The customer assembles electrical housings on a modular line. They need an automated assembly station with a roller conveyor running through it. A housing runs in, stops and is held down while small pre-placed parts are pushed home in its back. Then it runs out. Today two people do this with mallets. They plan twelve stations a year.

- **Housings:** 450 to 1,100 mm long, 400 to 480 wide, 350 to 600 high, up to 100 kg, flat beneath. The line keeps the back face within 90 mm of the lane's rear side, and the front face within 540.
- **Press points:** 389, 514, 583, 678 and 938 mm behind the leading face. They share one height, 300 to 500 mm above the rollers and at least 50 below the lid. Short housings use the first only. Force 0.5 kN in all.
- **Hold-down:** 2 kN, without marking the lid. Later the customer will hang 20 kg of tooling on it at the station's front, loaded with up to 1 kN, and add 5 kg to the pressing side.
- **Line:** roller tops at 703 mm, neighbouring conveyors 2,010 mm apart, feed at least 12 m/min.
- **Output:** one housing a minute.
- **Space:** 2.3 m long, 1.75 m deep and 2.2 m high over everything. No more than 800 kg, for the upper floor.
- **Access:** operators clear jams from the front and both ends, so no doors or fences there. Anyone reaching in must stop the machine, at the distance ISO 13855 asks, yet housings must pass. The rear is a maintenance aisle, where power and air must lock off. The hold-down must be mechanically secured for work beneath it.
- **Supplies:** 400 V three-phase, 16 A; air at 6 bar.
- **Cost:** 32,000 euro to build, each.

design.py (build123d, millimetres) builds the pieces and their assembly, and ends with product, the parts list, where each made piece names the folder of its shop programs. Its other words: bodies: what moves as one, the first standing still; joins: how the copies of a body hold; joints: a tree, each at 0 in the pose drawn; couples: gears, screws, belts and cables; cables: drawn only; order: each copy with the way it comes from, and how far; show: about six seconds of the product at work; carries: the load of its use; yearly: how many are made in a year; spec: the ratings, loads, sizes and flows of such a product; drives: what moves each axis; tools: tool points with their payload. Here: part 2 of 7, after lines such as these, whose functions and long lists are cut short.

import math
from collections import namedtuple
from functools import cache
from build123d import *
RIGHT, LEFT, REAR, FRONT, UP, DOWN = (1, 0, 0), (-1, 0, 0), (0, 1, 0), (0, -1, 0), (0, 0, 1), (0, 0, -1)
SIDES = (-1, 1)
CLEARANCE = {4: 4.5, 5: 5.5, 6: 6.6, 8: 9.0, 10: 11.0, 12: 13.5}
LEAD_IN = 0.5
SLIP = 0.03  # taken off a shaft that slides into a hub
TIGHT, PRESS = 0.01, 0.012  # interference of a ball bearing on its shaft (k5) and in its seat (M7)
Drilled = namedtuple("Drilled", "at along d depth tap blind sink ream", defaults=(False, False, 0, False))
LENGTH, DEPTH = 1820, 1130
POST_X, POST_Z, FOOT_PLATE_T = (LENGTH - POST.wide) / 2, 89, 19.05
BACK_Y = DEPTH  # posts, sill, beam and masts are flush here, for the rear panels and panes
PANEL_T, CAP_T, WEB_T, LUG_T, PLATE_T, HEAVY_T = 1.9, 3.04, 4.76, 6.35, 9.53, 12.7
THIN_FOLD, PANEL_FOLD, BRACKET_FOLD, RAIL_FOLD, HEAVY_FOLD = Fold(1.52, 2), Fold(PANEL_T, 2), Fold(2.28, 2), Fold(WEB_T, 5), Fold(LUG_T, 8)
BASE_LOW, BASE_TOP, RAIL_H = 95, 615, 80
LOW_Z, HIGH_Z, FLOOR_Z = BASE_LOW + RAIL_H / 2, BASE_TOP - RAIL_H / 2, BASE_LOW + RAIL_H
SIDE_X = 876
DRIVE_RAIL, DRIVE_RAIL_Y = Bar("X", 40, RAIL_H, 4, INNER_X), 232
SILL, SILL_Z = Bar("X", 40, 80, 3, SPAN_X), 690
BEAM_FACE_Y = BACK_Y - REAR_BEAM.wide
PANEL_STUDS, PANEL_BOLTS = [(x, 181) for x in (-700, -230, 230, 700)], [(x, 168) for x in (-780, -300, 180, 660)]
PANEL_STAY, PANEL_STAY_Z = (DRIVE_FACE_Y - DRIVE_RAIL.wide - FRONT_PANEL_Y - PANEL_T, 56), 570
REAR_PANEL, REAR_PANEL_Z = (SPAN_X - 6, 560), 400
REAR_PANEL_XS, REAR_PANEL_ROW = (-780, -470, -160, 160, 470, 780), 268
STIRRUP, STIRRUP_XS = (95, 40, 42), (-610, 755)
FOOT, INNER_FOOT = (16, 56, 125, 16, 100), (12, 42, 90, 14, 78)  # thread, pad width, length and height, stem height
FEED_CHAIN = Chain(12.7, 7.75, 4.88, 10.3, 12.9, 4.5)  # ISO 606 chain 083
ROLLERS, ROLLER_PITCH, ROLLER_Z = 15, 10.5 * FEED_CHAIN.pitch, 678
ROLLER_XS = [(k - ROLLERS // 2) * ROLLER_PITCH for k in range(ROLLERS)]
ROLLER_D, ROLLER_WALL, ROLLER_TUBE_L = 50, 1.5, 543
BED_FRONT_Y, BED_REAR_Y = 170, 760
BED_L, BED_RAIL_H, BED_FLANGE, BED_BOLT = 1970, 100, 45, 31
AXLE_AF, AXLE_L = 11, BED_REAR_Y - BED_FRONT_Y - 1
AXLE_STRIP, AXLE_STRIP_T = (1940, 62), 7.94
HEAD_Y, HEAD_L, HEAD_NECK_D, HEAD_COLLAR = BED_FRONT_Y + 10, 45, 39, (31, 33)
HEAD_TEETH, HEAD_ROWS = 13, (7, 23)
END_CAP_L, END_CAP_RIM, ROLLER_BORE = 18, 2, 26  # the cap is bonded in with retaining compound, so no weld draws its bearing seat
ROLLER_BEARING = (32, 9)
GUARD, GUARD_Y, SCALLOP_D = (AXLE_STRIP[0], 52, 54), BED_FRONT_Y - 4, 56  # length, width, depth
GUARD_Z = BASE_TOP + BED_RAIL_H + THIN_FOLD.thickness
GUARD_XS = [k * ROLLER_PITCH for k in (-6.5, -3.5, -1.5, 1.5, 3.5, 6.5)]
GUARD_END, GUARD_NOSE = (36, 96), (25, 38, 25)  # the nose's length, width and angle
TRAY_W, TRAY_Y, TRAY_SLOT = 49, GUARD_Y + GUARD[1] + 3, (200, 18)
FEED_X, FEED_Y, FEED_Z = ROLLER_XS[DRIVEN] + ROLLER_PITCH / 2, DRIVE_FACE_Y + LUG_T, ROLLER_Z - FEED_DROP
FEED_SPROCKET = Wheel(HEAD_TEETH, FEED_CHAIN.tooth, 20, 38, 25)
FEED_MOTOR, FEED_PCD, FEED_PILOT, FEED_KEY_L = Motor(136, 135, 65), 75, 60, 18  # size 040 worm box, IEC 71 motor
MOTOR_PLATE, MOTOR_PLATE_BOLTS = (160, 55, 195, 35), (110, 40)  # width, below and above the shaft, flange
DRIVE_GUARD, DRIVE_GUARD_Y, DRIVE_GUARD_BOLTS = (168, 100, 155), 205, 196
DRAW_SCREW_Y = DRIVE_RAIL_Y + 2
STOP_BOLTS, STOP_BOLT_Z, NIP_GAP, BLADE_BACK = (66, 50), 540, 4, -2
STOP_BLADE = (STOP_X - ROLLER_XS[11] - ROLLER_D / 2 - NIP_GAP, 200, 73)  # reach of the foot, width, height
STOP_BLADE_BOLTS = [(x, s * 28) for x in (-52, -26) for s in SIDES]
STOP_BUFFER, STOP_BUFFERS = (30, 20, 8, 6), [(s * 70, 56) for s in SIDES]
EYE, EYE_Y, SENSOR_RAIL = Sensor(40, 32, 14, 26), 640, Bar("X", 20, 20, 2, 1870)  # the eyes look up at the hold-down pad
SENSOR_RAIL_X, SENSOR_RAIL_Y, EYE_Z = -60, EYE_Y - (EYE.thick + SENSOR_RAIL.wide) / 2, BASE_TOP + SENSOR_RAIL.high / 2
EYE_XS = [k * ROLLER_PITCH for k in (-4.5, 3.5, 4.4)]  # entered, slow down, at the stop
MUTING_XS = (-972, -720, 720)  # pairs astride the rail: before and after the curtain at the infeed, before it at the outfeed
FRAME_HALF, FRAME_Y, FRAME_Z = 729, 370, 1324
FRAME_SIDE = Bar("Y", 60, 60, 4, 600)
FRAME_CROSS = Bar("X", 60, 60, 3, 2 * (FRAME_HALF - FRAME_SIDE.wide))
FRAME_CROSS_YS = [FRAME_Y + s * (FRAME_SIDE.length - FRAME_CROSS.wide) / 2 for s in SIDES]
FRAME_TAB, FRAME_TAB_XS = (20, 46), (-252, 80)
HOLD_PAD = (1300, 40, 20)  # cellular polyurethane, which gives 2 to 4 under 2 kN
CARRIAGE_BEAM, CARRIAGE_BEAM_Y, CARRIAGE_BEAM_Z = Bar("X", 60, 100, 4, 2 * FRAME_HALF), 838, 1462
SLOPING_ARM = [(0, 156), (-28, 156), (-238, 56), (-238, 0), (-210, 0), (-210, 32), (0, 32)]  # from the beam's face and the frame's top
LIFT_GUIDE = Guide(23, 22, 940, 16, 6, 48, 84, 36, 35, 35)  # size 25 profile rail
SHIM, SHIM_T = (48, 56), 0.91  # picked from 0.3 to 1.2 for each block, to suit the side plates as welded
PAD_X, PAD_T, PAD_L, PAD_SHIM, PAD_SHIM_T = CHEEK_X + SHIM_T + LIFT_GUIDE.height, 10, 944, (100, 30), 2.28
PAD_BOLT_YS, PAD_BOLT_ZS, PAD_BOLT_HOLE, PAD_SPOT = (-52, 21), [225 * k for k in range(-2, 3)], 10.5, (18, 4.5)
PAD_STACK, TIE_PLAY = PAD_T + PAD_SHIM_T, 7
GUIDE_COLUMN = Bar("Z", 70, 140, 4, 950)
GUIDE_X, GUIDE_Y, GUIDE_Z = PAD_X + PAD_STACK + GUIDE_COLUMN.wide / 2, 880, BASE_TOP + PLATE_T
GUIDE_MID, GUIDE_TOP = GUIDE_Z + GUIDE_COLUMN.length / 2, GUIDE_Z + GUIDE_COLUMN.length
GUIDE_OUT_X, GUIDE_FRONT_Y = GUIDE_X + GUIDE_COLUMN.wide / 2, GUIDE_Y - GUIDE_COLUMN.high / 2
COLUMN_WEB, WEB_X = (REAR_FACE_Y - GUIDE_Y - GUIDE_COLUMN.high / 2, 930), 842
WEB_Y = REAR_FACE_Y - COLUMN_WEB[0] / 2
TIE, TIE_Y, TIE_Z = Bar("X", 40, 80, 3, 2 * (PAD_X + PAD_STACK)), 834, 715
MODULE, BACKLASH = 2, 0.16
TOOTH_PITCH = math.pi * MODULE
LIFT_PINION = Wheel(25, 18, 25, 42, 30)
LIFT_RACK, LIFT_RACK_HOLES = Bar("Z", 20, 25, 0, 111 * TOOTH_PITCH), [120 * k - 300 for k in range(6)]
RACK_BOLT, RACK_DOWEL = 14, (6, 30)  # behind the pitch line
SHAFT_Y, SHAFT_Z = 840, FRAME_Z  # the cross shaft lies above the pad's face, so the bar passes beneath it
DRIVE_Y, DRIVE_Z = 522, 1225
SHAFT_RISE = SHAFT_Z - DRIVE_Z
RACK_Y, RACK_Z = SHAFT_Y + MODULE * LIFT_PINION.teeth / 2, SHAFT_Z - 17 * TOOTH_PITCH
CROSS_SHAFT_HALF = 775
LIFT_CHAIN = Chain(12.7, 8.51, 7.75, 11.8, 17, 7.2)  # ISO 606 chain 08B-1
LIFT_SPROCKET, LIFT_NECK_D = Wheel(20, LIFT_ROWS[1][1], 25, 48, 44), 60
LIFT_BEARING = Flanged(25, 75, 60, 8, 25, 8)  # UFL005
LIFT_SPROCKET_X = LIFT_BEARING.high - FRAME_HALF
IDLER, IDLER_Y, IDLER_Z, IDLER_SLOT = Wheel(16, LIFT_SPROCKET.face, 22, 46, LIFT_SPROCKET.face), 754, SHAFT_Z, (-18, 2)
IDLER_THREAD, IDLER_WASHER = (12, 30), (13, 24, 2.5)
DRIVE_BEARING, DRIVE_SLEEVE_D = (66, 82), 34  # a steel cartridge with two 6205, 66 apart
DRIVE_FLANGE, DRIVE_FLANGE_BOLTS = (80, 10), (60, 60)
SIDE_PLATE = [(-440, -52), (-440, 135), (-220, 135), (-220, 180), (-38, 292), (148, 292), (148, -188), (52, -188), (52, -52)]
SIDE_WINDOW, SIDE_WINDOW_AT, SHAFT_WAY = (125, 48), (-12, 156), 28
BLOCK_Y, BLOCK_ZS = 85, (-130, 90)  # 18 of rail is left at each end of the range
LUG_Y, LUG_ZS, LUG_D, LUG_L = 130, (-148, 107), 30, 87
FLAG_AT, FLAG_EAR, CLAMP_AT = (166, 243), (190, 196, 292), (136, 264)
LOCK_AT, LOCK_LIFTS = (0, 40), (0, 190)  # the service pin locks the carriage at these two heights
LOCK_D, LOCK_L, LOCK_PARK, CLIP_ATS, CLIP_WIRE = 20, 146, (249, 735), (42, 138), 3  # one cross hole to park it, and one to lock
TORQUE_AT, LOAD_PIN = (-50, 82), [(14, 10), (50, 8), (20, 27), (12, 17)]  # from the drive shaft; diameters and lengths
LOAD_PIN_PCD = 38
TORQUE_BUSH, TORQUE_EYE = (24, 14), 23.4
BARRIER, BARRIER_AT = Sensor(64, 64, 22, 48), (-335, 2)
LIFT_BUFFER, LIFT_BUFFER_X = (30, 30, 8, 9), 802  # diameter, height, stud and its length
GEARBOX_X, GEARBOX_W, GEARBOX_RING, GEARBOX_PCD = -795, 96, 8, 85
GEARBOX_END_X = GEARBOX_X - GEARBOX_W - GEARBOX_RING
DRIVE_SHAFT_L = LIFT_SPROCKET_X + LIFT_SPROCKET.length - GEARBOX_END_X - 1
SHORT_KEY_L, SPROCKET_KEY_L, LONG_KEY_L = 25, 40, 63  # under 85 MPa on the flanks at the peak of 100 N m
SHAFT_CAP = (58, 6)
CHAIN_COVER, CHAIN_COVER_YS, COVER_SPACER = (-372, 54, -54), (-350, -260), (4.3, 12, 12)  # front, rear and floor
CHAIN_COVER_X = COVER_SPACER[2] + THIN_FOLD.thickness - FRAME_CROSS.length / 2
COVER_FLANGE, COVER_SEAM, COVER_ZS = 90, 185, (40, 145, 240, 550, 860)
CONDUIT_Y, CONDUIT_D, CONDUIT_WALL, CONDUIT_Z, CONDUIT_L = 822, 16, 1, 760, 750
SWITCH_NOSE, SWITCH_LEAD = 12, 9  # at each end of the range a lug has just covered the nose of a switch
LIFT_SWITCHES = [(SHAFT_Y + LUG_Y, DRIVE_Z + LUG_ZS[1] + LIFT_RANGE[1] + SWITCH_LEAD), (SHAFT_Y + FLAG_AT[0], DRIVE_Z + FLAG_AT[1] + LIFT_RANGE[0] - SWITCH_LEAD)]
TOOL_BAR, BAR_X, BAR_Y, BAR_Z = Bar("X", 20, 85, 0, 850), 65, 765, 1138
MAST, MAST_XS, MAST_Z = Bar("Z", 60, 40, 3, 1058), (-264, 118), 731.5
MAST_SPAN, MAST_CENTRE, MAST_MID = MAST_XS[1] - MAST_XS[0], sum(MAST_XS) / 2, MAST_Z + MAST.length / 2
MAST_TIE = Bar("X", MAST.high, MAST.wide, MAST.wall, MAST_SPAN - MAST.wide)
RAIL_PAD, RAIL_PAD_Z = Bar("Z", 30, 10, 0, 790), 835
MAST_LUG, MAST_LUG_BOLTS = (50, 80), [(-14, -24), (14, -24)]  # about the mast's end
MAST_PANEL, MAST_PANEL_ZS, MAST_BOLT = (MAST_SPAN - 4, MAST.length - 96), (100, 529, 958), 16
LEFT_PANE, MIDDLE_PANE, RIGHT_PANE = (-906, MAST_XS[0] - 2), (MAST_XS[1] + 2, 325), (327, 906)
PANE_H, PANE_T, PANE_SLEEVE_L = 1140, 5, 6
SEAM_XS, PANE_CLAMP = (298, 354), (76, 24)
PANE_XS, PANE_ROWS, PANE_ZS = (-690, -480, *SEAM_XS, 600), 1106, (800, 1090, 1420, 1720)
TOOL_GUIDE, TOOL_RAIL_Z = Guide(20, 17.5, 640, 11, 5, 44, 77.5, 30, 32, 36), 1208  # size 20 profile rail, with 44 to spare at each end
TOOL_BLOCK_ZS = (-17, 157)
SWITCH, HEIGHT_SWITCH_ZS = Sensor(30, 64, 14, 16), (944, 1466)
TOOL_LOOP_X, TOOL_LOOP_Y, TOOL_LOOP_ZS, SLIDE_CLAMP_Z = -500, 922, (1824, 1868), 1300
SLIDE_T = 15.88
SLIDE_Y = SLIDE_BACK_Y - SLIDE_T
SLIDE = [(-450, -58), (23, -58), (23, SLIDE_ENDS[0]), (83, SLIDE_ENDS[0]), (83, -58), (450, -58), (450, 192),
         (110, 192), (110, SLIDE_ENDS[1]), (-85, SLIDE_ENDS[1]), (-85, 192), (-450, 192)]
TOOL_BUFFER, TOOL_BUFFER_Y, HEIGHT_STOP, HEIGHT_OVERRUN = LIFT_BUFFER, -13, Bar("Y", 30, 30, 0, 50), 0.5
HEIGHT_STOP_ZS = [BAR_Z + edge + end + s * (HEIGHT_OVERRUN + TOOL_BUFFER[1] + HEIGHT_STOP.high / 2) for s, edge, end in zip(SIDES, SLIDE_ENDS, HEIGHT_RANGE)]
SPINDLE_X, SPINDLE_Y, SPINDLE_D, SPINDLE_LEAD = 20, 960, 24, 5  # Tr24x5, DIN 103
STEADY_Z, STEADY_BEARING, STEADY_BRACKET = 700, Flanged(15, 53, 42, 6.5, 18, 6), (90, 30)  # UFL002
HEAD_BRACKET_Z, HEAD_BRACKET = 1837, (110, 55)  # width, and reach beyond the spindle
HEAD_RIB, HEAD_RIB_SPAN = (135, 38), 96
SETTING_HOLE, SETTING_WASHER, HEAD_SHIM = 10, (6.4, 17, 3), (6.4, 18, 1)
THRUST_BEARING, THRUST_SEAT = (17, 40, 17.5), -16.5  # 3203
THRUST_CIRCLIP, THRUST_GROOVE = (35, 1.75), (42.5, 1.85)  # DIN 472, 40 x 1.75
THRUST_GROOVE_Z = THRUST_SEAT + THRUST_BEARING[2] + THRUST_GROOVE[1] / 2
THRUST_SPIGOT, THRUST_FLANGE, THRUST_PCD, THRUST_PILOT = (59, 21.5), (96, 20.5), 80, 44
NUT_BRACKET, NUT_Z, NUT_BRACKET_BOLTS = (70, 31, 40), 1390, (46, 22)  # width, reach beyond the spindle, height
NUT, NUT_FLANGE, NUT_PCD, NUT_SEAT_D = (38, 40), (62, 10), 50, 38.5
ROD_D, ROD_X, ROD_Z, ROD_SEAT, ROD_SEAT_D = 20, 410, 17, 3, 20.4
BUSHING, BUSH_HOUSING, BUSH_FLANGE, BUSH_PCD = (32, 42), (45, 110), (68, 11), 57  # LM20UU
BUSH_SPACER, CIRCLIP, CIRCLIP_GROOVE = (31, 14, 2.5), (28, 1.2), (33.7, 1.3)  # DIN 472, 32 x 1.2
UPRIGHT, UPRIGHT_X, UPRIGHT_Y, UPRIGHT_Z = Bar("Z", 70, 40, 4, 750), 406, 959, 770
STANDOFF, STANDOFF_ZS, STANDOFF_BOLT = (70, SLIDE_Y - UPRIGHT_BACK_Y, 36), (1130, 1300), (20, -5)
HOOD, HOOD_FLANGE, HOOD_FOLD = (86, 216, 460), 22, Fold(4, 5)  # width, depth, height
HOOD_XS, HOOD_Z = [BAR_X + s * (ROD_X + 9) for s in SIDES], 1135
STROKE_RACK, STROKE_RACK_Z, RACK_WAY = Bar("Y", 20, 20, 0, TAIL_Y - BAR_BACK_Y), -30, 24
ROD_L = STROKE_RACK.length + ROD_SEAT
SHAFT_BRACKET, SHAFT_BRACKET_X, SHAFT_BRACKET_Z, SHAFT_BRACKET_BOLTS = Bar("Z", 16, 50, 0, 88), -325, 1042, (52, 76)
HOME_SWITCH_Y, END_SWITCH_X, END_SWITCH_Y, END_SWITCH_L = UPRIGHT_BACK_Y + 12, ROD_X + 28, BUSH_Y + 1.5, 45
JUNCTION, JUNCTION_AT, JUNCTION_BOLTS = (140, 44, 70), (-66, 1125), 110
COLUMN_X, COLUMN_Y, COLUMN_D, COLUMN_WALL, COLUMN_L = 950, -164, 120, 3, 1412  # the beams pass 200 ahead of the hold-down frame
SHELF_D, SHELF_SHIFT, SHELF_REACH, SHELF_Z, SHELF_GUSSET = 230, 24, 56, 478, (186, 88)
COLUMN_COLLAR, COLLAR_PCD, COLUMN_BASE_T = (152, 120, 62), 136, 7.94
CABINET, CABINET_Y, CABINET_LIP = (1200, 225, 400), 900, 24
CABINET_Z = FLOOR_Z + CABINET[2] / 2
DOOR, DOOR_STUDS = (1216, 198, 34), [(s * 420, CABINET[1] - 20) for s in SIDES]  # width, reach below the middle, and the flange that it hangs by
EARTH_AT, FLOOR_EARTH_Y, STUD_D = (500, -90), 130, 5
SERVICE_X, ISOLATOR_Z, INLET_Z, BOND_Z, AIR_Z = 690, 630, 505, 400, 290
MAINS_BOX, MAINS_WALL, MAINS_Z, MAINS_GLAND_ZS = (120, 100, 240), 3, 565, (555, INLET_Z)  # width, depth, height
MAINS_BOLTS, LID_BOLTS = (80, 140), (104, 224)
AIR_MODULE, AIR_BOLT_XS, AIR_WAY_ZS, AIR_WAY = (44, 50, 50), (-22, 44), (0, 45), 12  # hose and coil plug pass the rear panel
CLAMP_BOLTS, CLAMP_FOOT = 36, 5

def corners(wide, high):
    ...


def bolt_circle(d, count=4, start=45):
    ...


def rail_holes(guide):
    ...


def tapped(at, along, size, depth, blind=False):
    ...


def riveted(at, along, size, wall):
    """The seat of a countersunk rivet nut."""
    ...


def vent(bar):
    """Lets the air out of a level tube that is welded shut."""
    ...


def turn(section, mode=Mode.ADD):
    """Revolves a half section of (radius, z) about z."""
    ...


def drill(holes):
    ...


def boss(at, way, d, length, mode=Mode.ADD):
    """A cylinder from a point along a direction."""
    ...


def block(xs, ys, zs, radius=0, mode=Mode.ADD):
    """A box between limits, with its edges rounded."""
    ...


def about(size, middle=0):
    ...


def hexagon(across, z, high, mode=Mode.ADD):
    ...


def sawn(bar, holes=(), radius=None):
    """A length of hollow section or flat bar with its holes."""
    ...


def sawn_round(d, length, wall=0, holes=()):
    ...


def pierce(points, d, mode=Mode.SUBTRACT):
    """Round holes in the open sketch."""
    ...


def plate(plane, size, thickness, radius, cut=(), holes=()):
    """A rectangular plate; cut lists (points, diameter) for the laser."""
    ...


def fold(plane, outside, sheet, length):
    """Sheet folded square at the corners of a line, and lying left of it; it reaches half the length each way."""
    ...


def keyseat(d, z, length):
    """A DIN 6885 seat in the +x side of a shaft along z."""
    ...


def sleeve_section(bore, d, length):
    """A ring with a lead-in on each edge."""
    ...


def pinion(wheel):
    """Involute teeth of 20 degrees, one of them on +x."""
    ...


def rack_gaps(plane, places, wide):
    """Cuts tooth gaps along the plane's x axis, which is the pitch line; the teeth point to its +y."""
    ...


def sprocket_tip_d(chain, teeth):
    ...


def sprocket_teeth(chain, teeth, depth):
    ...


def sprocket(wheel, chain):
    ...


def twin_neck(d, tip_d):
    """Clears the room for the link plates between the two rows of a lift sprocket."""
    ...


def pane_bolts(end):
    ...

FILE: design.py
def make_panel_stay():
    """Backs the front panel from the drive rail: one behind the buttons, and one on each side of the feed chain."""
    return plate(Plane.YZ, PANEL_STAY, CAP_T, 2)


def make_rear_panel():
    """Its opening leaves room to lift the cabinet door off its studs."""
    with BuildPart() as piece:
        with BuildSketch(Plane.XZ):
            RectangleRounded(*REAR_PANEL, 4)
            with Locations((0, CABINET_Z + 7 - REAR_PANEL_Z)):
                RectangleRounded(DOOR[0] + 8, CABINET[2] + 22, 4, mode=Mode.SUBTRACT)
            pierce([(x, s * REAR_PANEL_ROW) for x in REAR_PANEL_XS for s in SIDES], 6.6)
            with Locations((SERVICE_X, -REAR_PANEL_Z)):
                pierce([(0, BOND_Z)], STUD_D)
                pierce([(0, z) for z in MAINS_GLAND_ZS], 16.5)
                pierce([(x, MAINS_Z + z) for x, z in corners(*MAINS_BOLTS)], 6.4)
                pierce([(x, AIR_Z) for x in AIR_BOLT_XS], CLEARANCE[5])
                pierce([(-AIR_MODULE[0], AIR_Z + z) for z in AIR_WAY_ZS], AIR_WAY + 4)
        extrude(amount=-PANEL_T)
    return piece.part


STIRRUP_HOLES = [Drilled((0, 0, 0), UP, CLEARANCE[INNER_FOOT[0]], LUG_T)]


def make_stirrup():
    half, high = STIRRUP[0] / 2, STIRRUP[2]
    with BuildPart() as piece:
        fold(Plane.XZ, [(-half, high), (-half, 0), (half, 0), (half, high)], HEAVY_FOLD, STIRRUP[1])
        drill(STIRRUP_HOLES)
    return piece.part


LOCK_Y, LOCK_ZS = SHAFT_Y + LOCK_AT[0], [DRIVE_Z + LOCK_AT[1] + lift for lift in LOCK_LIFTS]
GUIDE_COLUMN_HOLES = [  # drilled to serve on either side
    *[tapped((GUIDE_COLUMN.wide / 2, 0, z), LEFT, 4, GUIDE_COLUMN.wall) for z in COVER_ZS],
    *[riveted((-GUIDE_COLUMN.wide / 2, s * y, GUIDE_COLUMN.length / 2 + z), RIGHT, 8, GUIDE_COLUMN.wall) for s in SIDES for y in PAD_BOLT_YS for z in PAD_BOLT_ZS],
    *[Drilled((s * GUIDE_COLUMN.wide / 2, LOCK_Y - GUIDE_Y, z - GUIDE_Z), (-s, 0, 0), LOCK_D + 1, GUIDE_COLUMN.wall) for s in SIDES for z in LOCK_ZS]]


def make_guide_column():
    return sawn(GUIDE_COLUMN, GUIDE_COLUMN_HOLES)


COLUMN_PLATE_HOLES = [tapped((LIFT_BUFFER_X - GUIDE_X, SHAFT_Y + LUG_Y - GUIDE_Y, PLATE_T / 2), DOWN, 8, PLATE_T)]


def make_column_plate():
    """Closes a guide column at each end; its tongue carries a buffer."""
    with BuildPart() as piece:
        with BuildSketch() as outline:
            with Locations((-PAD_STACK / 2, 0)):
                Rectangle(GUIDE_COLUMN.wide + PAD_STACK, GUIDE_COLUMN.high)
            with Locations((LIFT_BUFFER_X - GUIDE_X, GUIDE_COLUMN.high / 2)):
                Rectangle(32, 72)
            fillet(outline.vertices(), 3)
        extrude(amount=PLATE_T / 2, both=True)
        drill(COLUMN_PLATE_HOLES)
    return piece.part


PAD_BOLTS = [(z, y) for z in PAD_BOLT_ZS for y in PAD_BOLT_YS]


def guide_pad_holes(side):
    rack_x, rack_y = side * (RACK_Z - GUIDE_MID), RACK_Y + RACK_BOLT - GUIDE_Y
    taps = [*[(x, SHAFT_Y + BLOCK_Y - GUIDE_Y) for x in rail_holes(LIFT_GUIDE)], *[(rack_x + x, rack_y) for x in LIFT_RACK_HOLES]]
    return [*[tapped((x, y, PAD_T), DOWN, 6, PAD_T) for x, y in taps], *[Drilled((x, y, 0), UP, PAD_BOLT_HOLE, PAD_T) for x, y in PAD_BOLTS],
            Drilled((rack_x, rack_y, PAD_T), DOWN, RACK_DOWEL[0] - 2 * TIGHT, PAD_T, ream=True)]


def guide_pad(side):
    """The milled seat of a lift rail and its rack, lying along x with the seat up; notched round the column tie, and on up to the cover's seam."""
    low, high = TIE_Z - TIE.high / 2 - TIE_PLAY, GUIDE_Z + COVER_SEAM
    with BuildPart() as piece:
        with BuildSketch():
            RectangleRounded(PAD_L, GUIDE_COLUMN.high, 2)
            with Locations((side * ((low + high) / 2 - GUIDE_MID), -GUIDE_COLUMN.high / 2)):
                RectangleRounded(high - low, 2 * (TIE_Y - GUIDE_FRONT_Y + TIE_PLAY) + TIE.wide, 8, mode=Mode.SUBTRACT)
            if side > 0:
                pierce([(z - GUIDE_MID, LOCK_Y - GUIDE_Y) for z in LOCK_ZS], LOCK_D + 1)
        extrude(amount=PAD_T)
        for x, y in PAD_BOLTS:
            boss((x, y, PAD_T), DOWN, *PAD_SPOT, Mode.SUBTRACT)
        drill(guide_pad_holes(side))
    return piece.part


def make_left_guide_pad():
    return guide_pad(-1)


def make_right_guide_pad():
    return guide_pad(1)


def make_pad_shim():
    return plate(Plane.XY, PAD_SHIM, PAD_SHIM_T, 2, [([(x, 0) for x in about(PAD_BOLT_YS[1] - PAD_BOLT_YS[0])], PAD_BOLT_HOLE)])


COLUMN_WEB_HOLES = [Drilled((0, y - WEB_Y, z - GUIDE_MID), RIGHT, SWITCH_NOSE + 0.5, WEB_T) for y, z in LIFT_SWITCHES]


def make_column_web():
    return plate(Plane.YZ, COLUMN_WEB, WEB_T, 2, holes=COLUMN_WEB_HOLES)


TIE_HOLES = [Drilled((LOCK_PARK[0], -TIE.wide / 2, LOCK_PARK[1] - TIE_Z), REAR, LOCK_D + 0.5, TIE.wide)]


def make_column_tie():
    return sawn(TIE, TIE_HOLES)


HEAD_BRACKET_HOLES = [Drilled((x, y, 0), UP, SETTING_HOLE, PLATE_T) for x, y in bolt_circle(THRUST_PCD)]


def make_head_bracket():
    wide, reach = HEAD_BRACKET
    with BuildPart() as piece:
        with BuildSketch() as outline:
            with Locations((0, -reach)):
                Rectangle(wide, BEAM_FACE_Y - SPINDLE_Y + reach, align=(Align.CENTER, Align.MIN))
            fillet(outline.vertices().group_by(Axis.Y)[0], 25)
            pierce([(0, 0)], THRUST_SPIGOT[0] + 4)
        extrude(amount=PLATE_T)
        drill(HEAD_BRACKET_HOLES)
    return piece.part


STEADY_BRACKET_HOLES = [Drilled((x, 0, PLATE_T), DOWN, SETTING_HOLE, PLATE_T) for x in about(STEADY_BEARING.bolts)]


def make_steady_bracket():
    wide, reach = STEADY_BRACKET
    with BuildPart() as piece:
        with BuildSketch() as outline:
            with Locations((0, -reach)):
                Rectangle(wide, BACK_Y - SILL.wide - SPINDLE_Y + reach, align=(Align.CENTER, Align.MIN))
            fillet(outline.vertices().group_by(Axis.Y)[0], 15)
            pierce([(0, 0)], 20)
        extrude(amount=PLATE_T)
        drill(STEADY_BRACKET_HOLES)
    return piece.part


SHELF_HOLES = [tapped((x, y, HEAVY_T / 2), DOWN, 6, HEAVY_T) for x, y in bolt_circle(COLLAR_PCD, 3, 105)]


def make_shelf():
    """About the mirror column's axis, notched round the post's corner."""
    with BuildPart() as piece:
        with BuildSketch():
            with Locations((SHELF_SHIFT, SHELF_SHIFT + SHELF_REACH / 2)):
                SlotCenterToCenter(SHELF_REACH, SHELF_D, rotation=90)
            with Locations((COLUMN_X - LENGTH / 2, -COLUMN_Y)):
                Rectangle(SHELF_D, SHELF_D, align=Align.MIN, mode=Mode.SUBTRACT)
        extrude(amount=HEAVY_T / 2, both=True)
        drill(SHELF_HOLES)
    return piece.part


def gusset(reach, drop, thickness):
    with BuildPart() as piece:
        with BuildSketch(Plane.YZ):
            Polygon((0, 0), (-reach, 0), (-reach, -10), (-10, -drop), (0, -drop), align=None)
        extrude(amount=thickness / 2, both=True)
    return piece.part


def make_shelf_gusset():
    return gusset(*SHELF_GUSSET, PLATE_T)


def make_head_rib():
    return gusset(*HEAD_RIB, LUG_T)


# ================================================================ roller bed
def make_front_bed_rail():
    with BuildPart() as piece:
        fold(Plane.YZ, [(-BED_FLANGE, 0), (0, 0), (0, BED_RAIL_H)], RAIL_FOLD, BED_L)
        with BuildSketch():
            with Locations(*[(s * SIDE_X, -BED_BOLT) for s in SIDES]):
                SlotOverall(14, CLEARANCE[8])
        extrude(amount=WEB_T, mode=Mode.SUBTRACT)
    return piece.part


def make_rear_bed_rail():
    with BuildPart() as piece:
        fold(Plane.YZ, [(0, BED_RAIL_H), (0, 0), (BED_FLANGE, 0)], RAIL_FOLD, BED_L)
        with BuildSketch():
            with Locations(*[(s * SIDE_X, BED_BOLT) for s in SIDES]):
                SlotOverall(14, CLEARANCE[8])
        extrude(amount=WEB_T, mode=Mode.SUBTRACT)
        with BuildSketch(Plane.XZ):
            pierce([(x, ROLLER_Z - BASE_TOP) for x in ROLLER_XS], CLEARANCE[6], Mode.ADD)
        extrude(amount=-WEB_T, mode=Mode.SUBTRACT)
    return piece.part


def make_axle_strip():
    """Welded inside the front rail, from its top edge down; the hexagon axles drop into its slots."""
    half, centre = AXLE_AF / 2 + 0.2, ROLLER_Z - BASE_TOP - BED_RAIL_H
    point = centre - AXLE_AF / math.sqrt(3)
    shoulder = point + half * math.tan(math.radians(30))
    with BuildPart() as piece:
        with BuildSketch(Plane.XZ):
            Rectangle(*AXLE_STRIP, align=(Align.CENTER, Align.MAX))
            with Locations(*[(x, 0) for x in ROLLER_XS]):
                Polygon((0, point), (half, shoulder), (half, -2), (half + 1, 0), (-half - 1, 0), (-half, -2), (-half, shoulder), align=None, mode=Mode.SUBTRACT)
        extrude(amount=-AXLE_STRIP_T)
        drill(AXLE_STRIP_HOLES)
    return piece.part


AXLE_STRIP_HOLES = [tapped((x, AXLE_STRIP_T / 2, 0), DOWN, 4, 8, True) for x in GUARD_XS]
AXLE_HOLES = [tapped((0, 0, 0), UP, 6, 13, True)]


def make_roller_axle():
    with BuildPart() as piece:
        hexagon(AXLE_AF, 0, AXLE_L)
        drill(AXLE_HOLES)
    return piece.part


def make_roller_tube():
    return sawn_round(ROLLER_D, ROLLER_TUBE_L, ROLLER_WALL)


def roller_bore(length):
    """The inside of a roller's head or cap, from its inner end out to the bearing seat."""
    seat, wide = (ROLLER_BEARING[0] - PRESS) / 2, ROLLER_BEARING[1]
    return [(ROLLER_BORE / 2, length), (ROLLER_BORE / 2, wide), (seat, wide), (seat, LEAD_IN)]


SPIGOT_R, HEAD_TIP_R = ROLLER_D / 2 - ROLLER_WALL - 0.1, sprocket_tip_d(FEED_CHAIN, HEAD_TEETH) / 2
HEAD_RINGS = [about(FEED_CHAIN.tooth, row) for row in HEAD_ROWS]
HEAD_SECTION = [
    (ROLLER_BEARING[0] / 2 + LEAD_IN, 0), (HEAD_NECK_D / 2, 0),
    *[p for a, b in HEAD_RINGS for p in ((HEAD_NECK_D / 2, a), (HEAD_TIP_R, a), (HEAD_TIP_R, b), (HEAD_NECK_D / 2, b))],
    (HEAD_NECK_D / 2, HEAD_COLLAR[0]), (ROLLER_D / 2, HEAD_COLLAR[0]), (ROLLER_D / 2, HEAD_COLLAR[1]), (SPIGOT_R, HEAD_COLLAR[1]),
    (SPIGOT_R, HEAD_L - 1), (SPIGOT_R - 1, HEAD_L), *roller_bore(HEAD_L)]
END_CAP_SECTION = [
    (ROLLER_BEARING[0] / 2 + LEAD_IN, 0), (ROLLER_D / 2 - LEAD_IN, 0), (ROLLER_D / 2, LEAD_IN), (ROLLER_D / 2, END_CAP_RIM),
    (SPIGOT_R, END_CAP_RIM), (SPIGOT_R, END_CAP_L - 1), (SPIGOT_R - 1, END_CAP_L), *roller_bore(END_CAP_L)]


def make_sprocket_head():
    with BuildPart() as piece:
        turn(HEAD_SECTION)
        sprocket_teeth(FEED_CHAIN, HEAD_TEETH, HEAD_RINGS[1][1])
    return piece.part


def make_roller_cap():
    with BuildPart() as piece:
        turn(END_CAP_SECTION)
    return piece.part


def make_chain_guard():
    length, wide, deep = GUARD
    with BuildPart() as piece:
        fold(Plane.YZ, [(wide, -deep), (wide, 0), (0, 0)], THIN_FOLD, length)
        with BuildSketch(Plane.XZ.offset(-wide)):
            with Locations(*[(x, ROLLER_Z - GUARD_Z - deep / 2) for x in ROLLER_XS]):
                SlotCenterToCenter(deep, SCALLOP_D, rotation=90)
        extrude(amount=THIN_FOLD.thickness, mode=Mode.SUBTRACT)
        with BuildSketch():
            pierce([(x, BED_FRONT_Y + AXLE_STRIP_T / 2 - GUARD_Y) for x in GUARD_XS], 5, Mode.ADD)
        extrude(amount=-THIN_FOLD.thickness, mode=Mode.SUBTRACT)
    return piece.part


def make_chain_tray():
    """Closes the chains in from beneath; its scalloped wall laps the guard's skirt."""
    high = ROLLER_Z - BASE_TOP
    with BuildPart() as piece:
        fold(Plane.YZ, [(-TRAY_W, 0), (0, 0), (0, high)], THIN_FOLD, GUARD[0])
        with BuildSketch(Plane.XZ):
            pierce([(x, high) for x in ROLLER_XS], SCALLOP_D, Mode.ADD)
        extrude(amount=THIN_FOLD.thickness, mode=Mode.SUBTRACT)
        with BuildSketch():
            with Locations((FEED_X, HEAD_Y + HEAD_ROWS[1] - TRAY_Y)):
                RectangleRounded(*TRAY_SLOT, 3)
            pierce([(x, y - TRAY_Y) for x, y in PANEL_STUDS], STUD_D, Mode.ADD)
        extrude(amount=THIN_FOLD.thickness, mode=Mode.SUBTRACT)
    return piece.part


def make_guard_end():
    return plate(Plane.YZ, GUARD_END, THIN_FOLD.thickness, 2.5)


def make_guard_nose():
    """Leads a workpiece past the chain guard; about the guard's inner corner at the infeed."""
    long, wide, angle = GUARD_NOSE
    with BuildPart() as piece:
        with BuildSketch() as outline:
            Polygon((0, 0), (-long, -long * math.tan(math.radians(angle))), (-long, -wide), (0, -wide), align=None)
            fillet(outline.vertices().group_by(Axis.X)[0], 6)
        extrude(amount=-WEB_T)
    return piece.part


MOTOR_PLATE_HOLES = [*[Drilled((x, 0, z), FRONT, CLEARANCE[6], LUG_T) for x, z in bolt_circle(FEED_PCD)],
                     Drilled((0, DRAW_SCREW_Y - FEED_Y, MOTOR_PLATE[2]), DOWN, 7.5, LUG_T)]


def make_motor_plate():
    """About the gearbox's shaft. It slides on its slots, and a screw through the flange draws the chain tight."""
    wide, below, above, flange = MOTOR_PLATE
    with BuildPart() as piece:
        fold(Plane.YZ, [(0, -below), (0, above), (-flange, above)], HEAVY_FOLD, wide)
        with BuildSketch(Plane.XZ):
            Circle(FEED_PILOT / 2 + 0.2)
            with Locations(*[(x, HIGH_Z + z - FEED_Z) for x, z in corners(*MOTOR_PLATE_BOLTS)]):
                SlotCenterToCenter(16, CLEARANCE[6], rotation=90)
        extrude(amount=LUG_T, mode=Mode.SUBTRACT)
        drill(MOTOR_PLATE_HOLES)
    return piece.part


def make_drive_guard():
    """A trough round the feed sprocket and its chain, hung under the drive rail."""
    wide, long, deep = DRIVE_GUARD
    half = [(DRIVE_GUARD_BOLTS / 2 + 10, -THIN_FOLD.thickness), (wide / 2, -THIN_FOLD.thickness), (wide / 2, -deep)]
    with BuildPart() as piece:
        fold(Plane.XZ, [*[(-x, z) for x, z in half], *half[::-1]], THIN_FOLD, long)
        with Locations(*[(x, DRIVE_RAIL_Y - DRIVE_GUARD_Y) for x in about(DRIVE_GUARD_BOLTS)]):
            Hole(2.75)
    return piece.part


SENSOR_RAIL_HOLES = [tapped((x - SENSOR_RAIL_X, face * SENSOR_RAIL.wide / 2, 0), way, 4, SENSOR_RAIL.wall)
                     for face, way, xs in ((-1, REAR, MUTING_XS), (1, FRONT, (*EYE_XS, *MUTING_XS))) for at in xs for x in about(EYE.screws, at)]


def make_sensor_rail():
    return sawn(SENSOR_RAIL, SENSOR_RAIL_HOLES)


def make_feed_sprocket():
    return sprocket(FEED_SPROCKET, FEED_CHAIN)


STOP_BLADE_HOLES = [*[Drilled((x, y, 0), UP, CLEARANCE[8], LUG_T) for x, y in STOP_BLADE_BOLTS],
                    *[tapped((BLADE_BACK, y, z), LEFT, 8, LUG_T) for y, z in STOP_BUFFERS]]


def make_stop_blade():
    foot, wide, high = STOP_BLADE
    with BuildPart() as piece:
        fold(Plane.XZ, [(-foot, 0), (BLADE_BACK, 0), (BLADE_BACK, high)], HEAVY_FOLD, wide)
        drill(STOP_BLADE_HOLES)
    return piece.part


# ================================================================ hold-down carriage
def make_carriage_beam():
    return sawn(CARRIAGE_BEAM)


FRAME_SIDE_HOLES = [tapped((FRAME_SIDE.wide / 2, SHAFT_Y + y - FRAME_Y, 0), LEFT, 4, FRAME_SIDE.wall) for y in CHAIN_COVER_YS]


def make_frame_side():
    return sawn(FRAME_SIDE, FRAME_SIDE_HOLES)


def make_frame_cross():
    return sawn(FRAME_CROSS, [vent(FRAME_CROSS)])


def make_frame_tab():
    return plate(Plane.XZ, FRAME_TAB, LUG_T, 2)


def make_hold_down_pad():
    """Under the frame's rear tube, which lies over the lane."""
    return plate(Plane.XY, HOLD_PAD[:2], HOLD_PAD[2], 5)


def make_sloping_arm():
    with BuildPart() as piece:
        with BuildSketch(Plane.YZ) as outline:
            Polygon(*SLOPING_ARM, align=None)
            fillet([v for v in outline.vertices() if v.X < 0 < v.Y], 6)
        extrude(amount=HEAVY_T / 2, both=True)
    return piece.part


BLOCK_BOLTS = [(BLOCK_Y + y, at + z) for at in BLOCK_ZS for y, z in corners(LIFT_GUIDE.across, LIFT_GUIDE.along)]
SIDE_PLATE_HOLES = [
    *[Drilled((0, y, z), RIGHT, 7, HEAVY_T) for y, z in BLOCK_BOLTS],
    *[Drilled((0, LUG_Y, z), RIGHT, CLEARANCE[10], HEAVY_T) for z in LUG_ZS],
    *[Drilled((0, y, SHAFT_RISE), RIGHT, CLEARANCE[8], HEAVY_T) for y in about(LIFT_BEARING.bolts)]]
LOAD_PIN_Y = DRIVE_Y + TORQUE_AT[0]
LEFT_PLATE_HOLES = [
    *SIDE_PLATE_HOLES, Drilled((0, *FLAG_AT), RIGHT, CLEARANCE[10], HEAVY_T),
    *[tapped((HEAVY_T, CLAMP_AT[0], z), LEFT, 4, HEAVY_T) for z in about(CLAMP_BOLTS, CLAMP_AT[1])],
    *[tapped((0, DRIVE_Y + y - SHAFT_Y, z), RIGHT, 8, HEAVY_T) for y, z in corners(*DRIVE_FLANGE_BOLTS)],
    *[tapped((0, LOAD_PIN_Y + y - SHAFT_Y, TORQUE_AT[1] + z), RIGHT, 5, HEAVY_T) for y, z in bolt_circle(LOAD_PIN_PCD)],
    Drilled((0, LOAD_PIN_Y - SHAFT_Y, TORQUE_AT[1]), RIGHT, LOAD_PIN[0][0] + 0.5, HEAVY_T)]
RIGHT_PLATE_HOLES = [*SIDE_PLATE_HOLES, *[tapped((0, y, BARRIER_AT[1]), RIGHT, 4, HEAVY_T) for y in about(BARRIER.screws, BARRIER_AT[0])]]


def side_plate(driven):
    with BuildPart() as piece:
        with BuildSketch(Plane.YZ) as outline:
            Polygon(*SIDE_PLATE[::-1], align=None)
            if driven:
                with Locations((LUG_Y, FLAG_EAR[1])):
                    Rectangle(FLAG_EAR[0] - LUG_Y, FLAG_EAR[2] - FLAG_EAR[1], align=Align.MIN)
            fillet(outline.vertices(), 10)
            pierce([(0, SHAFT_RISE)], SHAFT_WAY)
            with Locations(SIDE_WINDOW_AT):
                RectangleRounded(*SIDE_WINDOW, 8, mode=Mode.SUBTRACT)
            pierce([(CARRIAGE_BEAM_Y - SHAFT_Y, CARRIAGE_BEAM_Z - DRIVE_Z)], 20)
            if driven:
                pierce([(DRIVE_Y - SHAFT_Y, 0)], DRIVE_BEARING[0] + 0.6)
                with Locations((IDLER_Y - SHAFT_Y, IDLER_Z + sum(IDLER_SLOT) / 2 - DRIVE_Z)):
                    SlotCenterToCenter(IDLER_SLOT[1] - IDLER_SLOT[0], IDLER_THREAD[0] + 1, rotation=90, mode=Mode.SUBTRACT)
            else:
                pierce([BARRIER_AT], SHAFT_WAY)
                pierce([LOCK_AT], LOCK_D + 4)
        extrude(amount=HEAVY_T)
        drill(LEFT_PLATE_HOLES if driven else RIGHT_PLATE_HOLES)
    return piece.part


def make_left_side_plate():
    return side_plate(True)


def make_right_side_plate():
    return side_plate(False)


def make_block_shim():
    return plate(Plane.XY, SHIM, SHIM_T, 2, [(corners(LIFT_GUIDE.across, LIFT_GUIDE.along), 7)])


def stepped(steps):
    """The half section of a pin or shaft from its diameters and lengths, with a lead-in at each end."""
    section, z = [], 0
    for d, length in steps:
        section += [(d / 2, z), (d / 2, z + length)]
        z += length
    first, last = section[0][0], section[-1][0]
    return [(0, 0), (first - LEAD_IN, 0), (first, LEAD_IN), *section[1:-1], (last, z - LEAD_IN), (last - LEAD_IN, z), (0, z)]


def make_torque_arm():
    with BuildPart() as piece:
        with BuildSketch(Plane.YZ) as outline:
            hub = Circle(GEARBOX_PCD / 2 + 14)
            SlotCenterPoint((TORQUE_AT[0] / 2, TORQUE_AT[1] / 2), TORQUE_AT, 42)
            fillet([v for v in outline.vertices() if v.X < 0 and Vector(v).length < hub.radius + 1], 12)
            pierce([(0, 0)], 50)
            pierce([TORQUE_AT], TORQUE_EYE)
            pierce(bolt_circle(GEARBOX_PCD), CLEARANCE[8])
        extrude(amount=LUG_T)
    return piece.part


LUG_HOLES = [tapped((0, 0, 0), UP, 10, 16, True)]


def make_stop_lug():
    return sawn_round(LUG_D, LUG_L, holes=LUG_HOLES)


LOCK_HOLES = [tapped((0, 0, 0), UP, 8, 16, True), *[Drilled((-LOCK_D / 2, 0, z), RIGHT, CLIP_WIRE + 0.2, LOCK_D) for z in CLIP_ATS]]


def make_service_pin():
    """Parked in the column tie. To lock the carriage it goes through the right side plate and both walls of the guide column, and is clipped there."""
    with BuildPart() as piece:
        turn(stepped([(LOCK_D, LOCK_L)]))
        drill(LOCK_HOLES)
    return piece.part


LIFT_RACK_DRILLED = [*[Drilled((-LIFT_RACK.wide / 2, RACK_BOLT, z), RIGHT, CLEARANCE[6], LIFT_RACK.wide) for z in LIFT_RACK_HOLES],
                     Drilled((-LIFT_RACK.wide / 2, RACK_BOLT, 0), RIGHT, RACK_DOWEL[0] + SLIP, LIFT_RACK.wide, ream=True)]


def make_lift_rack():
    """About the middle of its pitch line, with the teeth to the front."""
    with BuildPart() as piece:
        block(about(LIFT_RACK.wide), (-MODULE, LIFT_RACK.high - MODULE), about(LIFT_RACK.length))
        rack_gaps(Plane((0, 0, 0), x_dir=UP, z_dir=RIGHT), [k * TOOTH_PITCH for k in range(-55, 56)], LIFT_RACK.wide)
        drill(LIFT_RACK_DRILLED)
    return piece.part


def make_lift_pinion():
    return pinion(LIFT_PINION)

def make_lift_sprocket():
    with BuildPart() as piece:
        add(sprocket(LIFT_SPROCKET, LIFT_CHAIN))
        twin_neck(LIFT_NECK_D, sprocket_tip_d(LIFT_CHAIN, LIFT_SPROCKET.teeth))
    return piece.part


PINION_KEY_X, SPROCKET_KEY_X = CROSS_SHAFT_HALF - LIFT_PINION.length / 2, LIFT_SPROCKET_X + LIFT_SPROCKET.length / 2
CROSS_SHAFT_KEYS = [(-PINION_KEY_X, SHORT_KEY_L), (PINION_KEY_X, SHORT_KEY_L), (SPROCKET_KEY_X, SPROCKET_KEY_L)]


def make_cross_shaft():
    with BuildPart() as piece:
        Cylinder((LIFT_PINION.bore - SLIP) / 2, 2 * CROSS_SHAFT_HALF)
        chamfer(piece.edges().filter_by(GeomType.CIRCLE), 0.3)
        for z, length in CROSS_SHAFT_KEYS:
            keyseat(LIFT_PINION.bore, z, length)
    return piece.part


DRIVE_SHAFT_X, GEARBOX_KEY_X = GEARBOX_END_X + 1, GEARBOX_X - GEARBOX_W / 2
DRIVE_SHAFT = [(LIFT_SPROCKET.bore - SLIP, DRIVE_SHAFT_L)]
DRIVE_SHAFT_KEYS = [(GEARBOX_KEY_X - DRIVE_SHAFT_X, LONG_KEY_L), (SPROCKET_KEY_X - DRIVE_SHAFT_X, SPROCKET_KEY_L)]
DRIVE_SHAFT_HOLES = [tapped((0, 0, 0), UP, 8, 16, True)]


def make_drive_shaft():
    with BuildPart() as piece:
        turn(stepped(DRIVE_SHAFT))
        for z, length in DRIVE_SHAFT_KEYS:
            keyseat(LIFT_SPROCKET.bore, z, length)
        drill(DRIVE_SHAFT_HOLES)
    return piece.part


def countersunk_bore(high):
    """The seat of an M8 screw to ISO 10642, from the top down."""
    return [(9, high), (4.5, high - 4.5)]


SHAFT_CAP_SECTION = [(4.5, 0), (SHAFT_CAP[0] / 2, 0), (SHAFT_CAP[0] / 2, SHAFT_CAP[1] - 1.5), (SHAFT_CAP[0] / 2 - 1.5, SHAFT_CAP[1]), *countersunk_bore(SHAFT_CAP[1])]


def make_shaft_cap():
    with BuildPart() as piece:
        turn(SHAFT_CAP_SECTION)
    return piece.part


def make_lift_chain_cover():
    """Hangs from the frame's left tube, inside the lift chains; y and z as for the side plates."""
    front, rear, floor = CHAIN_COVER
    with BuildPart() as piece:
        fold(Plane.XZ.offset(-(front + rear) / 2), [(2 - FRAME_HALF - CHAIN_COVER_X, floor), (0, floor), (0, SHAFT_RISE + 25)], THIN_FOLD, rear - front)
        with BuildSketch(Plane.YZ):
            with Locations((0, SHAFT_RISE + 20)):
                SlotCenterToCenter(40, SHAFT_WAY + 4, rotation=90)
            with Locations((FRAME_CROSS_YS[1] - SHAFT_Y, FRAME_Z - DRIVE_Z)):
                RectangleRounded(FRAME_CROSS.wide + 4, FRAME_CROSS.high + 4, 3)
            pierce([(y, FRAME_Z - DRIVE_Z) for y in CHAIN_COVER_YS], 5, Mode.ADD)
        extrude(amount=-THIN_FOLD.thickness, mode=Mode.SUBTRACT)
    return piece.part


def column_cover(low, high):
    """Wraps the front of the right guide column between two heights; about the column's outer front corner."""
    t, r = THIN_FOLD
    with BuildPart() as piece:
        fold(Plane.XY.offset((low + high) / 2), [(-GUIDE_COLUMN.wide - PAD_STACK, -t - 1), (t, -t - 1), (t, COVER_FLANGE)], THIN_FOLD, high - low)
        with BuildSketch(Plane.YZ):
            with Locations(*[(GUIDE_COLUMN.high / 2, z) for z in COVER_ZS if low < z < high]):
                Circle(2.75)
            if high > COVER_SEAM:
                pierce([(LOCK_Y - GUIDE_FRONT_Y, z - GUIDE_Z) for z in LOCK_ZS], LOCK_D + 4, Mode.ADD)
        extrude(amount=t, mode=Mode.SUBTRACT)
    return piece.part


def make_column_cover():
    return column_cover(COVER_SEAM + 1, GUIDE_COLUMN.length)


def make_column_skirt():
    return column_cover(0, COVER_SEAM - 1)


CONDUIT_HOLES = [Drilled((0, CONDUIT_D / 2, LIFT_SWITCHES[1][1] - CONDUIT_Z), FRONT, 9, 4)]


def make_conduit():
    return sawn_round(CONDUIT_D, CONDUIT_L, CONDUIT_WALL, CONDUIT_HOLES)


# ================================================================ tool unit
def mast_holes(side):
    """In the back: for the panel on the inner side, and for a pane on the outer."""
    return [*[tapped((-side * MAST_BOLT, MAST.high / 2, z), FRONT, 5, MAST.wall) for z in MAST_PANEL_ZS],
            *[tapped((side * MAST_BOLT, MAST.high / 2, z - MAST_Z), FRONT, 4, MAST.wall) for z in PANE_ZS]]


LEFT_MAST_HOLES = [
    *mast_holes(-1),
    *[tapped((-MAST.wide / 2, 0, z - MAST_Z), RIGHT, 4, MAST.wall) for at in HEIGHT_SWITCH_ZS for z in about(SWITCH.screws, at)]]
RIGHT_MAST_HOLES = [
    *mast_holes(1),
    *[Drilled((0, s * MAST.high / 2, z - MAST_Z), (0, -s, 0), d, MAST.wall) for z in HEIGHT_STOP_ZS for s, d in zip(SIDES, (CLEARANCE[10], 18))]]


def make_left_mast():
    return sawn(MAST, LEFT_MAST_HOLES)


def make_right_mast():
    return sawn(MAST, RIGHT_MAST_HOLES)


def make_mast_tie():
    return sawn(MAST_TIE, [vent(MAST_TIE)])


RAIL_PAD_HOLES = [
    *[tapped((0, -RAIL_PAD.high / 2, TOOL_RAIL_Z + z - RAIL_PAD_Z), REAR, 5, RAIL_PAD.high) for z in rail_holes(TOOL_GUIDE)],
    *[Drilled((0, -RAIL_PAD.high / 2, z - RAIL_PAD_Z), REAR, CLEARANCE[10], RAIL_PAD.high) for z in HEIGHT_STOP_ZS]]


def make_rail_pad():
    return sawn(RAIL_PAD, RAIL_PAD_HOLES)


def make_mast_lug():
    """The slots take up the height of the frame as welded."""
    with BuildPart() as piece:
        with BuildSketch(Plane.XZ):
            RectangleRounded(*MAST_LUG, 4)
            with Locations(*MAST_LUG_BOLTS):
                SlotOverall(12, 7, rotation=90, mode=Mode.SUBTRACT)
        extrude(amount=LUG_T)
    return piece.part


HEIGHT_STOP_HOLES = [tapped((0, HEIGHT_STOP.length / 2, 0), FRONT, 10, 18, True), tapped((0, TOOL_BUFFER_Y, HEIGHT_STOP.high / 2), DOWN, TOOL_BUFFER[2], 12, True)]


def make_height_stop():
    """Stands out from the right mast; its buffer meets the slide plate's edge, and it ends the travel before a block can leave its rail."""
    return sawn(HEIGHT_STOP, HEIGHT_STOP_HOLES)


MAST_PANEL_BOLTS = [(x, z - MAST.length / 2) for x in about(MAST_SPAN - 2 * MAST_BOLT) for z in MAST_PANEL_ZS]


def make_mast_panel():
    return plate(Plane.XZ, MAST_PANEL, THIN_FOLD.thickness, 3, [(MAST_PANEL_BOLTS, 6.6)])


PANE_BOLTS = [*pane_bolts(-1), *pane_bolts(1), *[(x, z) for x in SEAM_XS for z in PANE_ZS[1:3]],
              *[(x, z) for x in (-POST_X, *about(MAST_SPAN + 2 * MAST_BOLT, MAST_CENTRE), POST_X) for z in PANE_ZS]]


def pane(left, right):
    """Between two places along the frame. Its holes have play on their sleeves, so that it can grow when warm."""
    with BuildPart() as piece:
        with BuildSketch(Plane.XZ):
            RectangleRounded(right - left, PANE_H, 5)
            with Locations((-(left + right) / 2, -MAST_MID)):
                pierce([(x, z) for x, z in PANE_BOLTS if left < x < right], 10)
                for x in HOOD_XS:
                    if left < x < right:
                        with Locations((x, HOOD_Z)):
                            RectangleRounded(HOOD[0] - 2 * HOOD_FOLD.thickness, HOOD[2], 8, mode=Mode.SUBTRACT)
        extrude(amount=-PANE_T)
    return piece.part


def make_left_pane():
    return pane(*LEFT_PANE)


def make_rear_pane():
    return pane(*MIDDLE_PANE)


def make_right_pane():
    return pane(*RIGHT_PANE)


PANE_CLAMP_HOLES = [tapped((x, 0, 0), FRONT, 4, CAP_T) for x in about(SEAM_XS[1] - SEAM_XS[0])]


def make_pane_clamp():
    """Ties two panes across their seam."""
    return plate(Plane.XZ, PANE_CLAMP, CAP_T, 3, holes=PANE_CLAMP_HOLES)


def make_tail_hood():
    """Bent hot, and cemented to its pane by both flanges."""
    wide, deep, high = HOOD
    half = [(wide / 2 + HOOD_FLANGE, HOOD_FOLD.thickness), (wide / 2, HOOD_FOLD.thickness), (wide / 2, deep)]
    with BuildPart() as piece:
        fold(Plane.XY, [*half, *[(-x, y) for x, y in half[::-1]]], HOOD_FOLD, high)
    return piece.part


def make_hood_cap():
    return plate(Plane.XY, (HOOD[0] + 2 * HOOD_FOLD.radius, HOOD[1]), HOOD_FOLD.thickness, 3)


TOOL_BLOCK_BOLTS = [(mast + x - BAR_X, at + z) for mast in MAST_XS for at in TOOL_BLOCK_ZS for x, z in corners(TOOL_GUIDE.across, TOOL_GUIDE.along)]
NUT_BRACKET_SEATS = [(SPINDLE_X + x - BAR_X, NUT_Z - NUT_BRACKET[2] / 2 + z - BAR_Z) for x, z in corners(*NUT_BRACKET_BOLTS)]
STANDOFF_SEATS = [(UPRIGHT_X + s * STANDOFF_BOLT[0] - BAR_X, z + STANDOFF_BOLT[1] - BAR_Z) for z in STANDOFF_ZS for s in SIDES]
JUNCTION_SEATS = [(x - BAR_X, JUNCTION_AT[1] - BAR_Z) for x in about(JUNCTION_BOLTS, JUNCTION_AT[0])]
BUSH_SEATS = [(s * ROD_X + x, ROD_Z + z) for s in SIDES for x, z in bolt_circle(BUSH_PCD)]
BRACKET_SEATS = [*NUT_BRACKET_SEATS, *STANDOFF_SEATS, *[(SHAFT_BRACKET_X - BAR_X, SHAFT_BRACKET_Z + z - BAR_Z) for z in SHAFT_BRACKET_BOLTS]]
SLIDE_HOLES = [
    *[Drilled((x, 0, z), REAR, 5.8, SLIDE_T) for x, z in TOOL_BLOCK_BOLTS + JUNCTION_SEATS],
    *[Drilled((x, 0, z), REAR, CLEARANCE[6], SLIDE_T) for x, z in BRACKET_SEATS],
    *[tapped((x, 0, z), REAR, 5, SLIDE_T) for x, z in BUSH_SEATS],
    Drilled((END_SWITCH_X, 0, STROKE_RACK_Z), REAR, SWITCH_NOSE + 0.5, SLIDE_T),
    *[tapped((SLIDE[0][0], SLIDE_T / 2, z - BAR_Z), RIGHT, 4, 10, True) for z in about(CLAMP_BOLTS, SLIDE_CLAMP_Z)]]


def make_slide_plate():
    with BuildPart() as piece:
        with BuildSketch(Plane.XZ) as outline:
            Polygon(*SLIDE, align=None)
            fillet(outline.vertices(), 10)
            pierce([(s * ROD_X, ROD_Z) for s in SIDES], BUSH_HOUSING[0] + 0.6)
            with Locations(*[(s * ROD_X, STROKE_RACK_Z) for s in SIDES]):
                RectangleRounded(RACK_WAY, RACK_WAY, 2, mode=Mode.SUBTRACT)
        extrude(amount=-SLIDE_T)
        drill(SLIDE_HOLES)
    return piece.part


NUT_BRACKET_TOP = [tapped((x, y, 0), DOWN, 5, 12, True) for x, y in bolt_circle(NUT_PCD)]
NUT_BRACKET_BACK = [tapped((x, SLIDE_Y - SPINDLE_Y, z - NUT_BRACKET[2] / 2), FRONT, 6, 12, True) for x, z in corners(*NUT_BRACKET_BOLTS)]


def make_nut_bracket():
    wide, reach, high = NUT_BRACKET
    with BuildPart() as piece:
        block(about(wide), (-reach, SLIDE_Y - SPINDLE_Y), (-high, 0))
        Hole(NUT_SEAT_D / 2)
        chamfer(piece.edges().filter_by(GeomType.CIRCLE).sort_by(Axis.Z)[-1], LEAD_IN)
        drill(NUT_BRACKET_TOP + NUT_BRACKET_BACK)
    return piece.part


THRUST_SECTION = [
    (17, -THRUST_SPIGOT[1]), (THRUST_SPIGOT[0] / 2 - 1, -THRUST_SPIGOT[1]), (THRUST_SPIGOT[0] / 2, 1 - THRUST_SPIGOT[1]),
    (THRUST_SPIGOT[0] / 2, 0), (THRUST_FLANGE[0] / 2, 0), (THRUST_FLANGE[0] / 2, THRUST_FLANGE[1] - LEAD_IN),
    (THRUST_FLANGE[0] / 2 - LEAD_IN, THRUST_FLANGE[1]), (THRUST_PILOT / 2 + LEAD_IN, THRUST_FLANGE[1]),
    (THRUST_PILOT / 2, THRUST_FLANGE[1] - LEAD_IN), (THRUST_PILOT / 2, 9), ((THRUST_BEARING[1] - PRESS) / 2, 7),
    ((THRUST_BEARING[1] - PRESS) / 2, THRUST_SEAT), (17, THRUST_SEAT)]
THRUST_HOLES = [Drilled((x, y, THRUST_FLANGE[1]), DOWN, CLEARANCE[6], THRUST_FLANGE[1]) for x, y in bolt_circle(THRUST_PCD)]


def make_thrust_housing():
    with BuildPart() as piece:
        turn(THRUST_SECTION)
        with Locations((0, 0, THRUST_GROOVE_Z)):
            Cylinder(THRUST_GROOVE[0] / 2, THRUST_GROOVE[1], mode=Mode.SUBTRACT)
        drill(THRUST_HOLES)
    return piece.part


BUSH_SECTION = [
    (BUSHING[0] / 2 + LEAD_IN, 0), (BUSH_FLANGE[0] / 2 - LEAD_IN, 0), (BUSH_FLANGE[0] / 2, LEAD_IN), (BUSH_FLANGE[0] / 2, BUSH_FLANGE[1]),
    (BUSH_HOUSING[0] / 2, BUSH_FLANGE[1]), *sleeve_section(BUSHING[0], *BUSH_HOUSING)[3:]]
CIRCLIP_ZS = about(2 * BUSHING[1] + BUSH_SPACER[1] + CIRCLIP_GROOVE[1] + 0.6, BUSH_HOUSING[1] / 2)
BUSH_HOLES = [Drilled((x, y, 0), UP, 5.8, BUSH_FLANGE[1]) for x, y in bolt_circle(BUSH_PCD)]


def make_bush_housing():
    with BuildPart() as piece:
        turn(BUSH_SECTION)
        with Locations(*[(0, 0, z) for z in CIRCLIP_ZS]):
            Cylinder(CIRCLIP_GROOVE[0] / 2, CIRCLIP_GROOVE[1], mode=Mode.SUBTRACT)
        drill(BUSH_HOLES)
    return piece.part


def make_bush_spacer():
    return sawn_round(*BUSH_SPACER)


ROD_HOLES = [tapped((0, 0, z), way, 8, 16, True) for z, way in ((0, UP), (ROD_L, DOWN))]


def make_stroke_rod():
    return sawn_round(ROD_D, ROD_L, holes=ROD_HOLES)
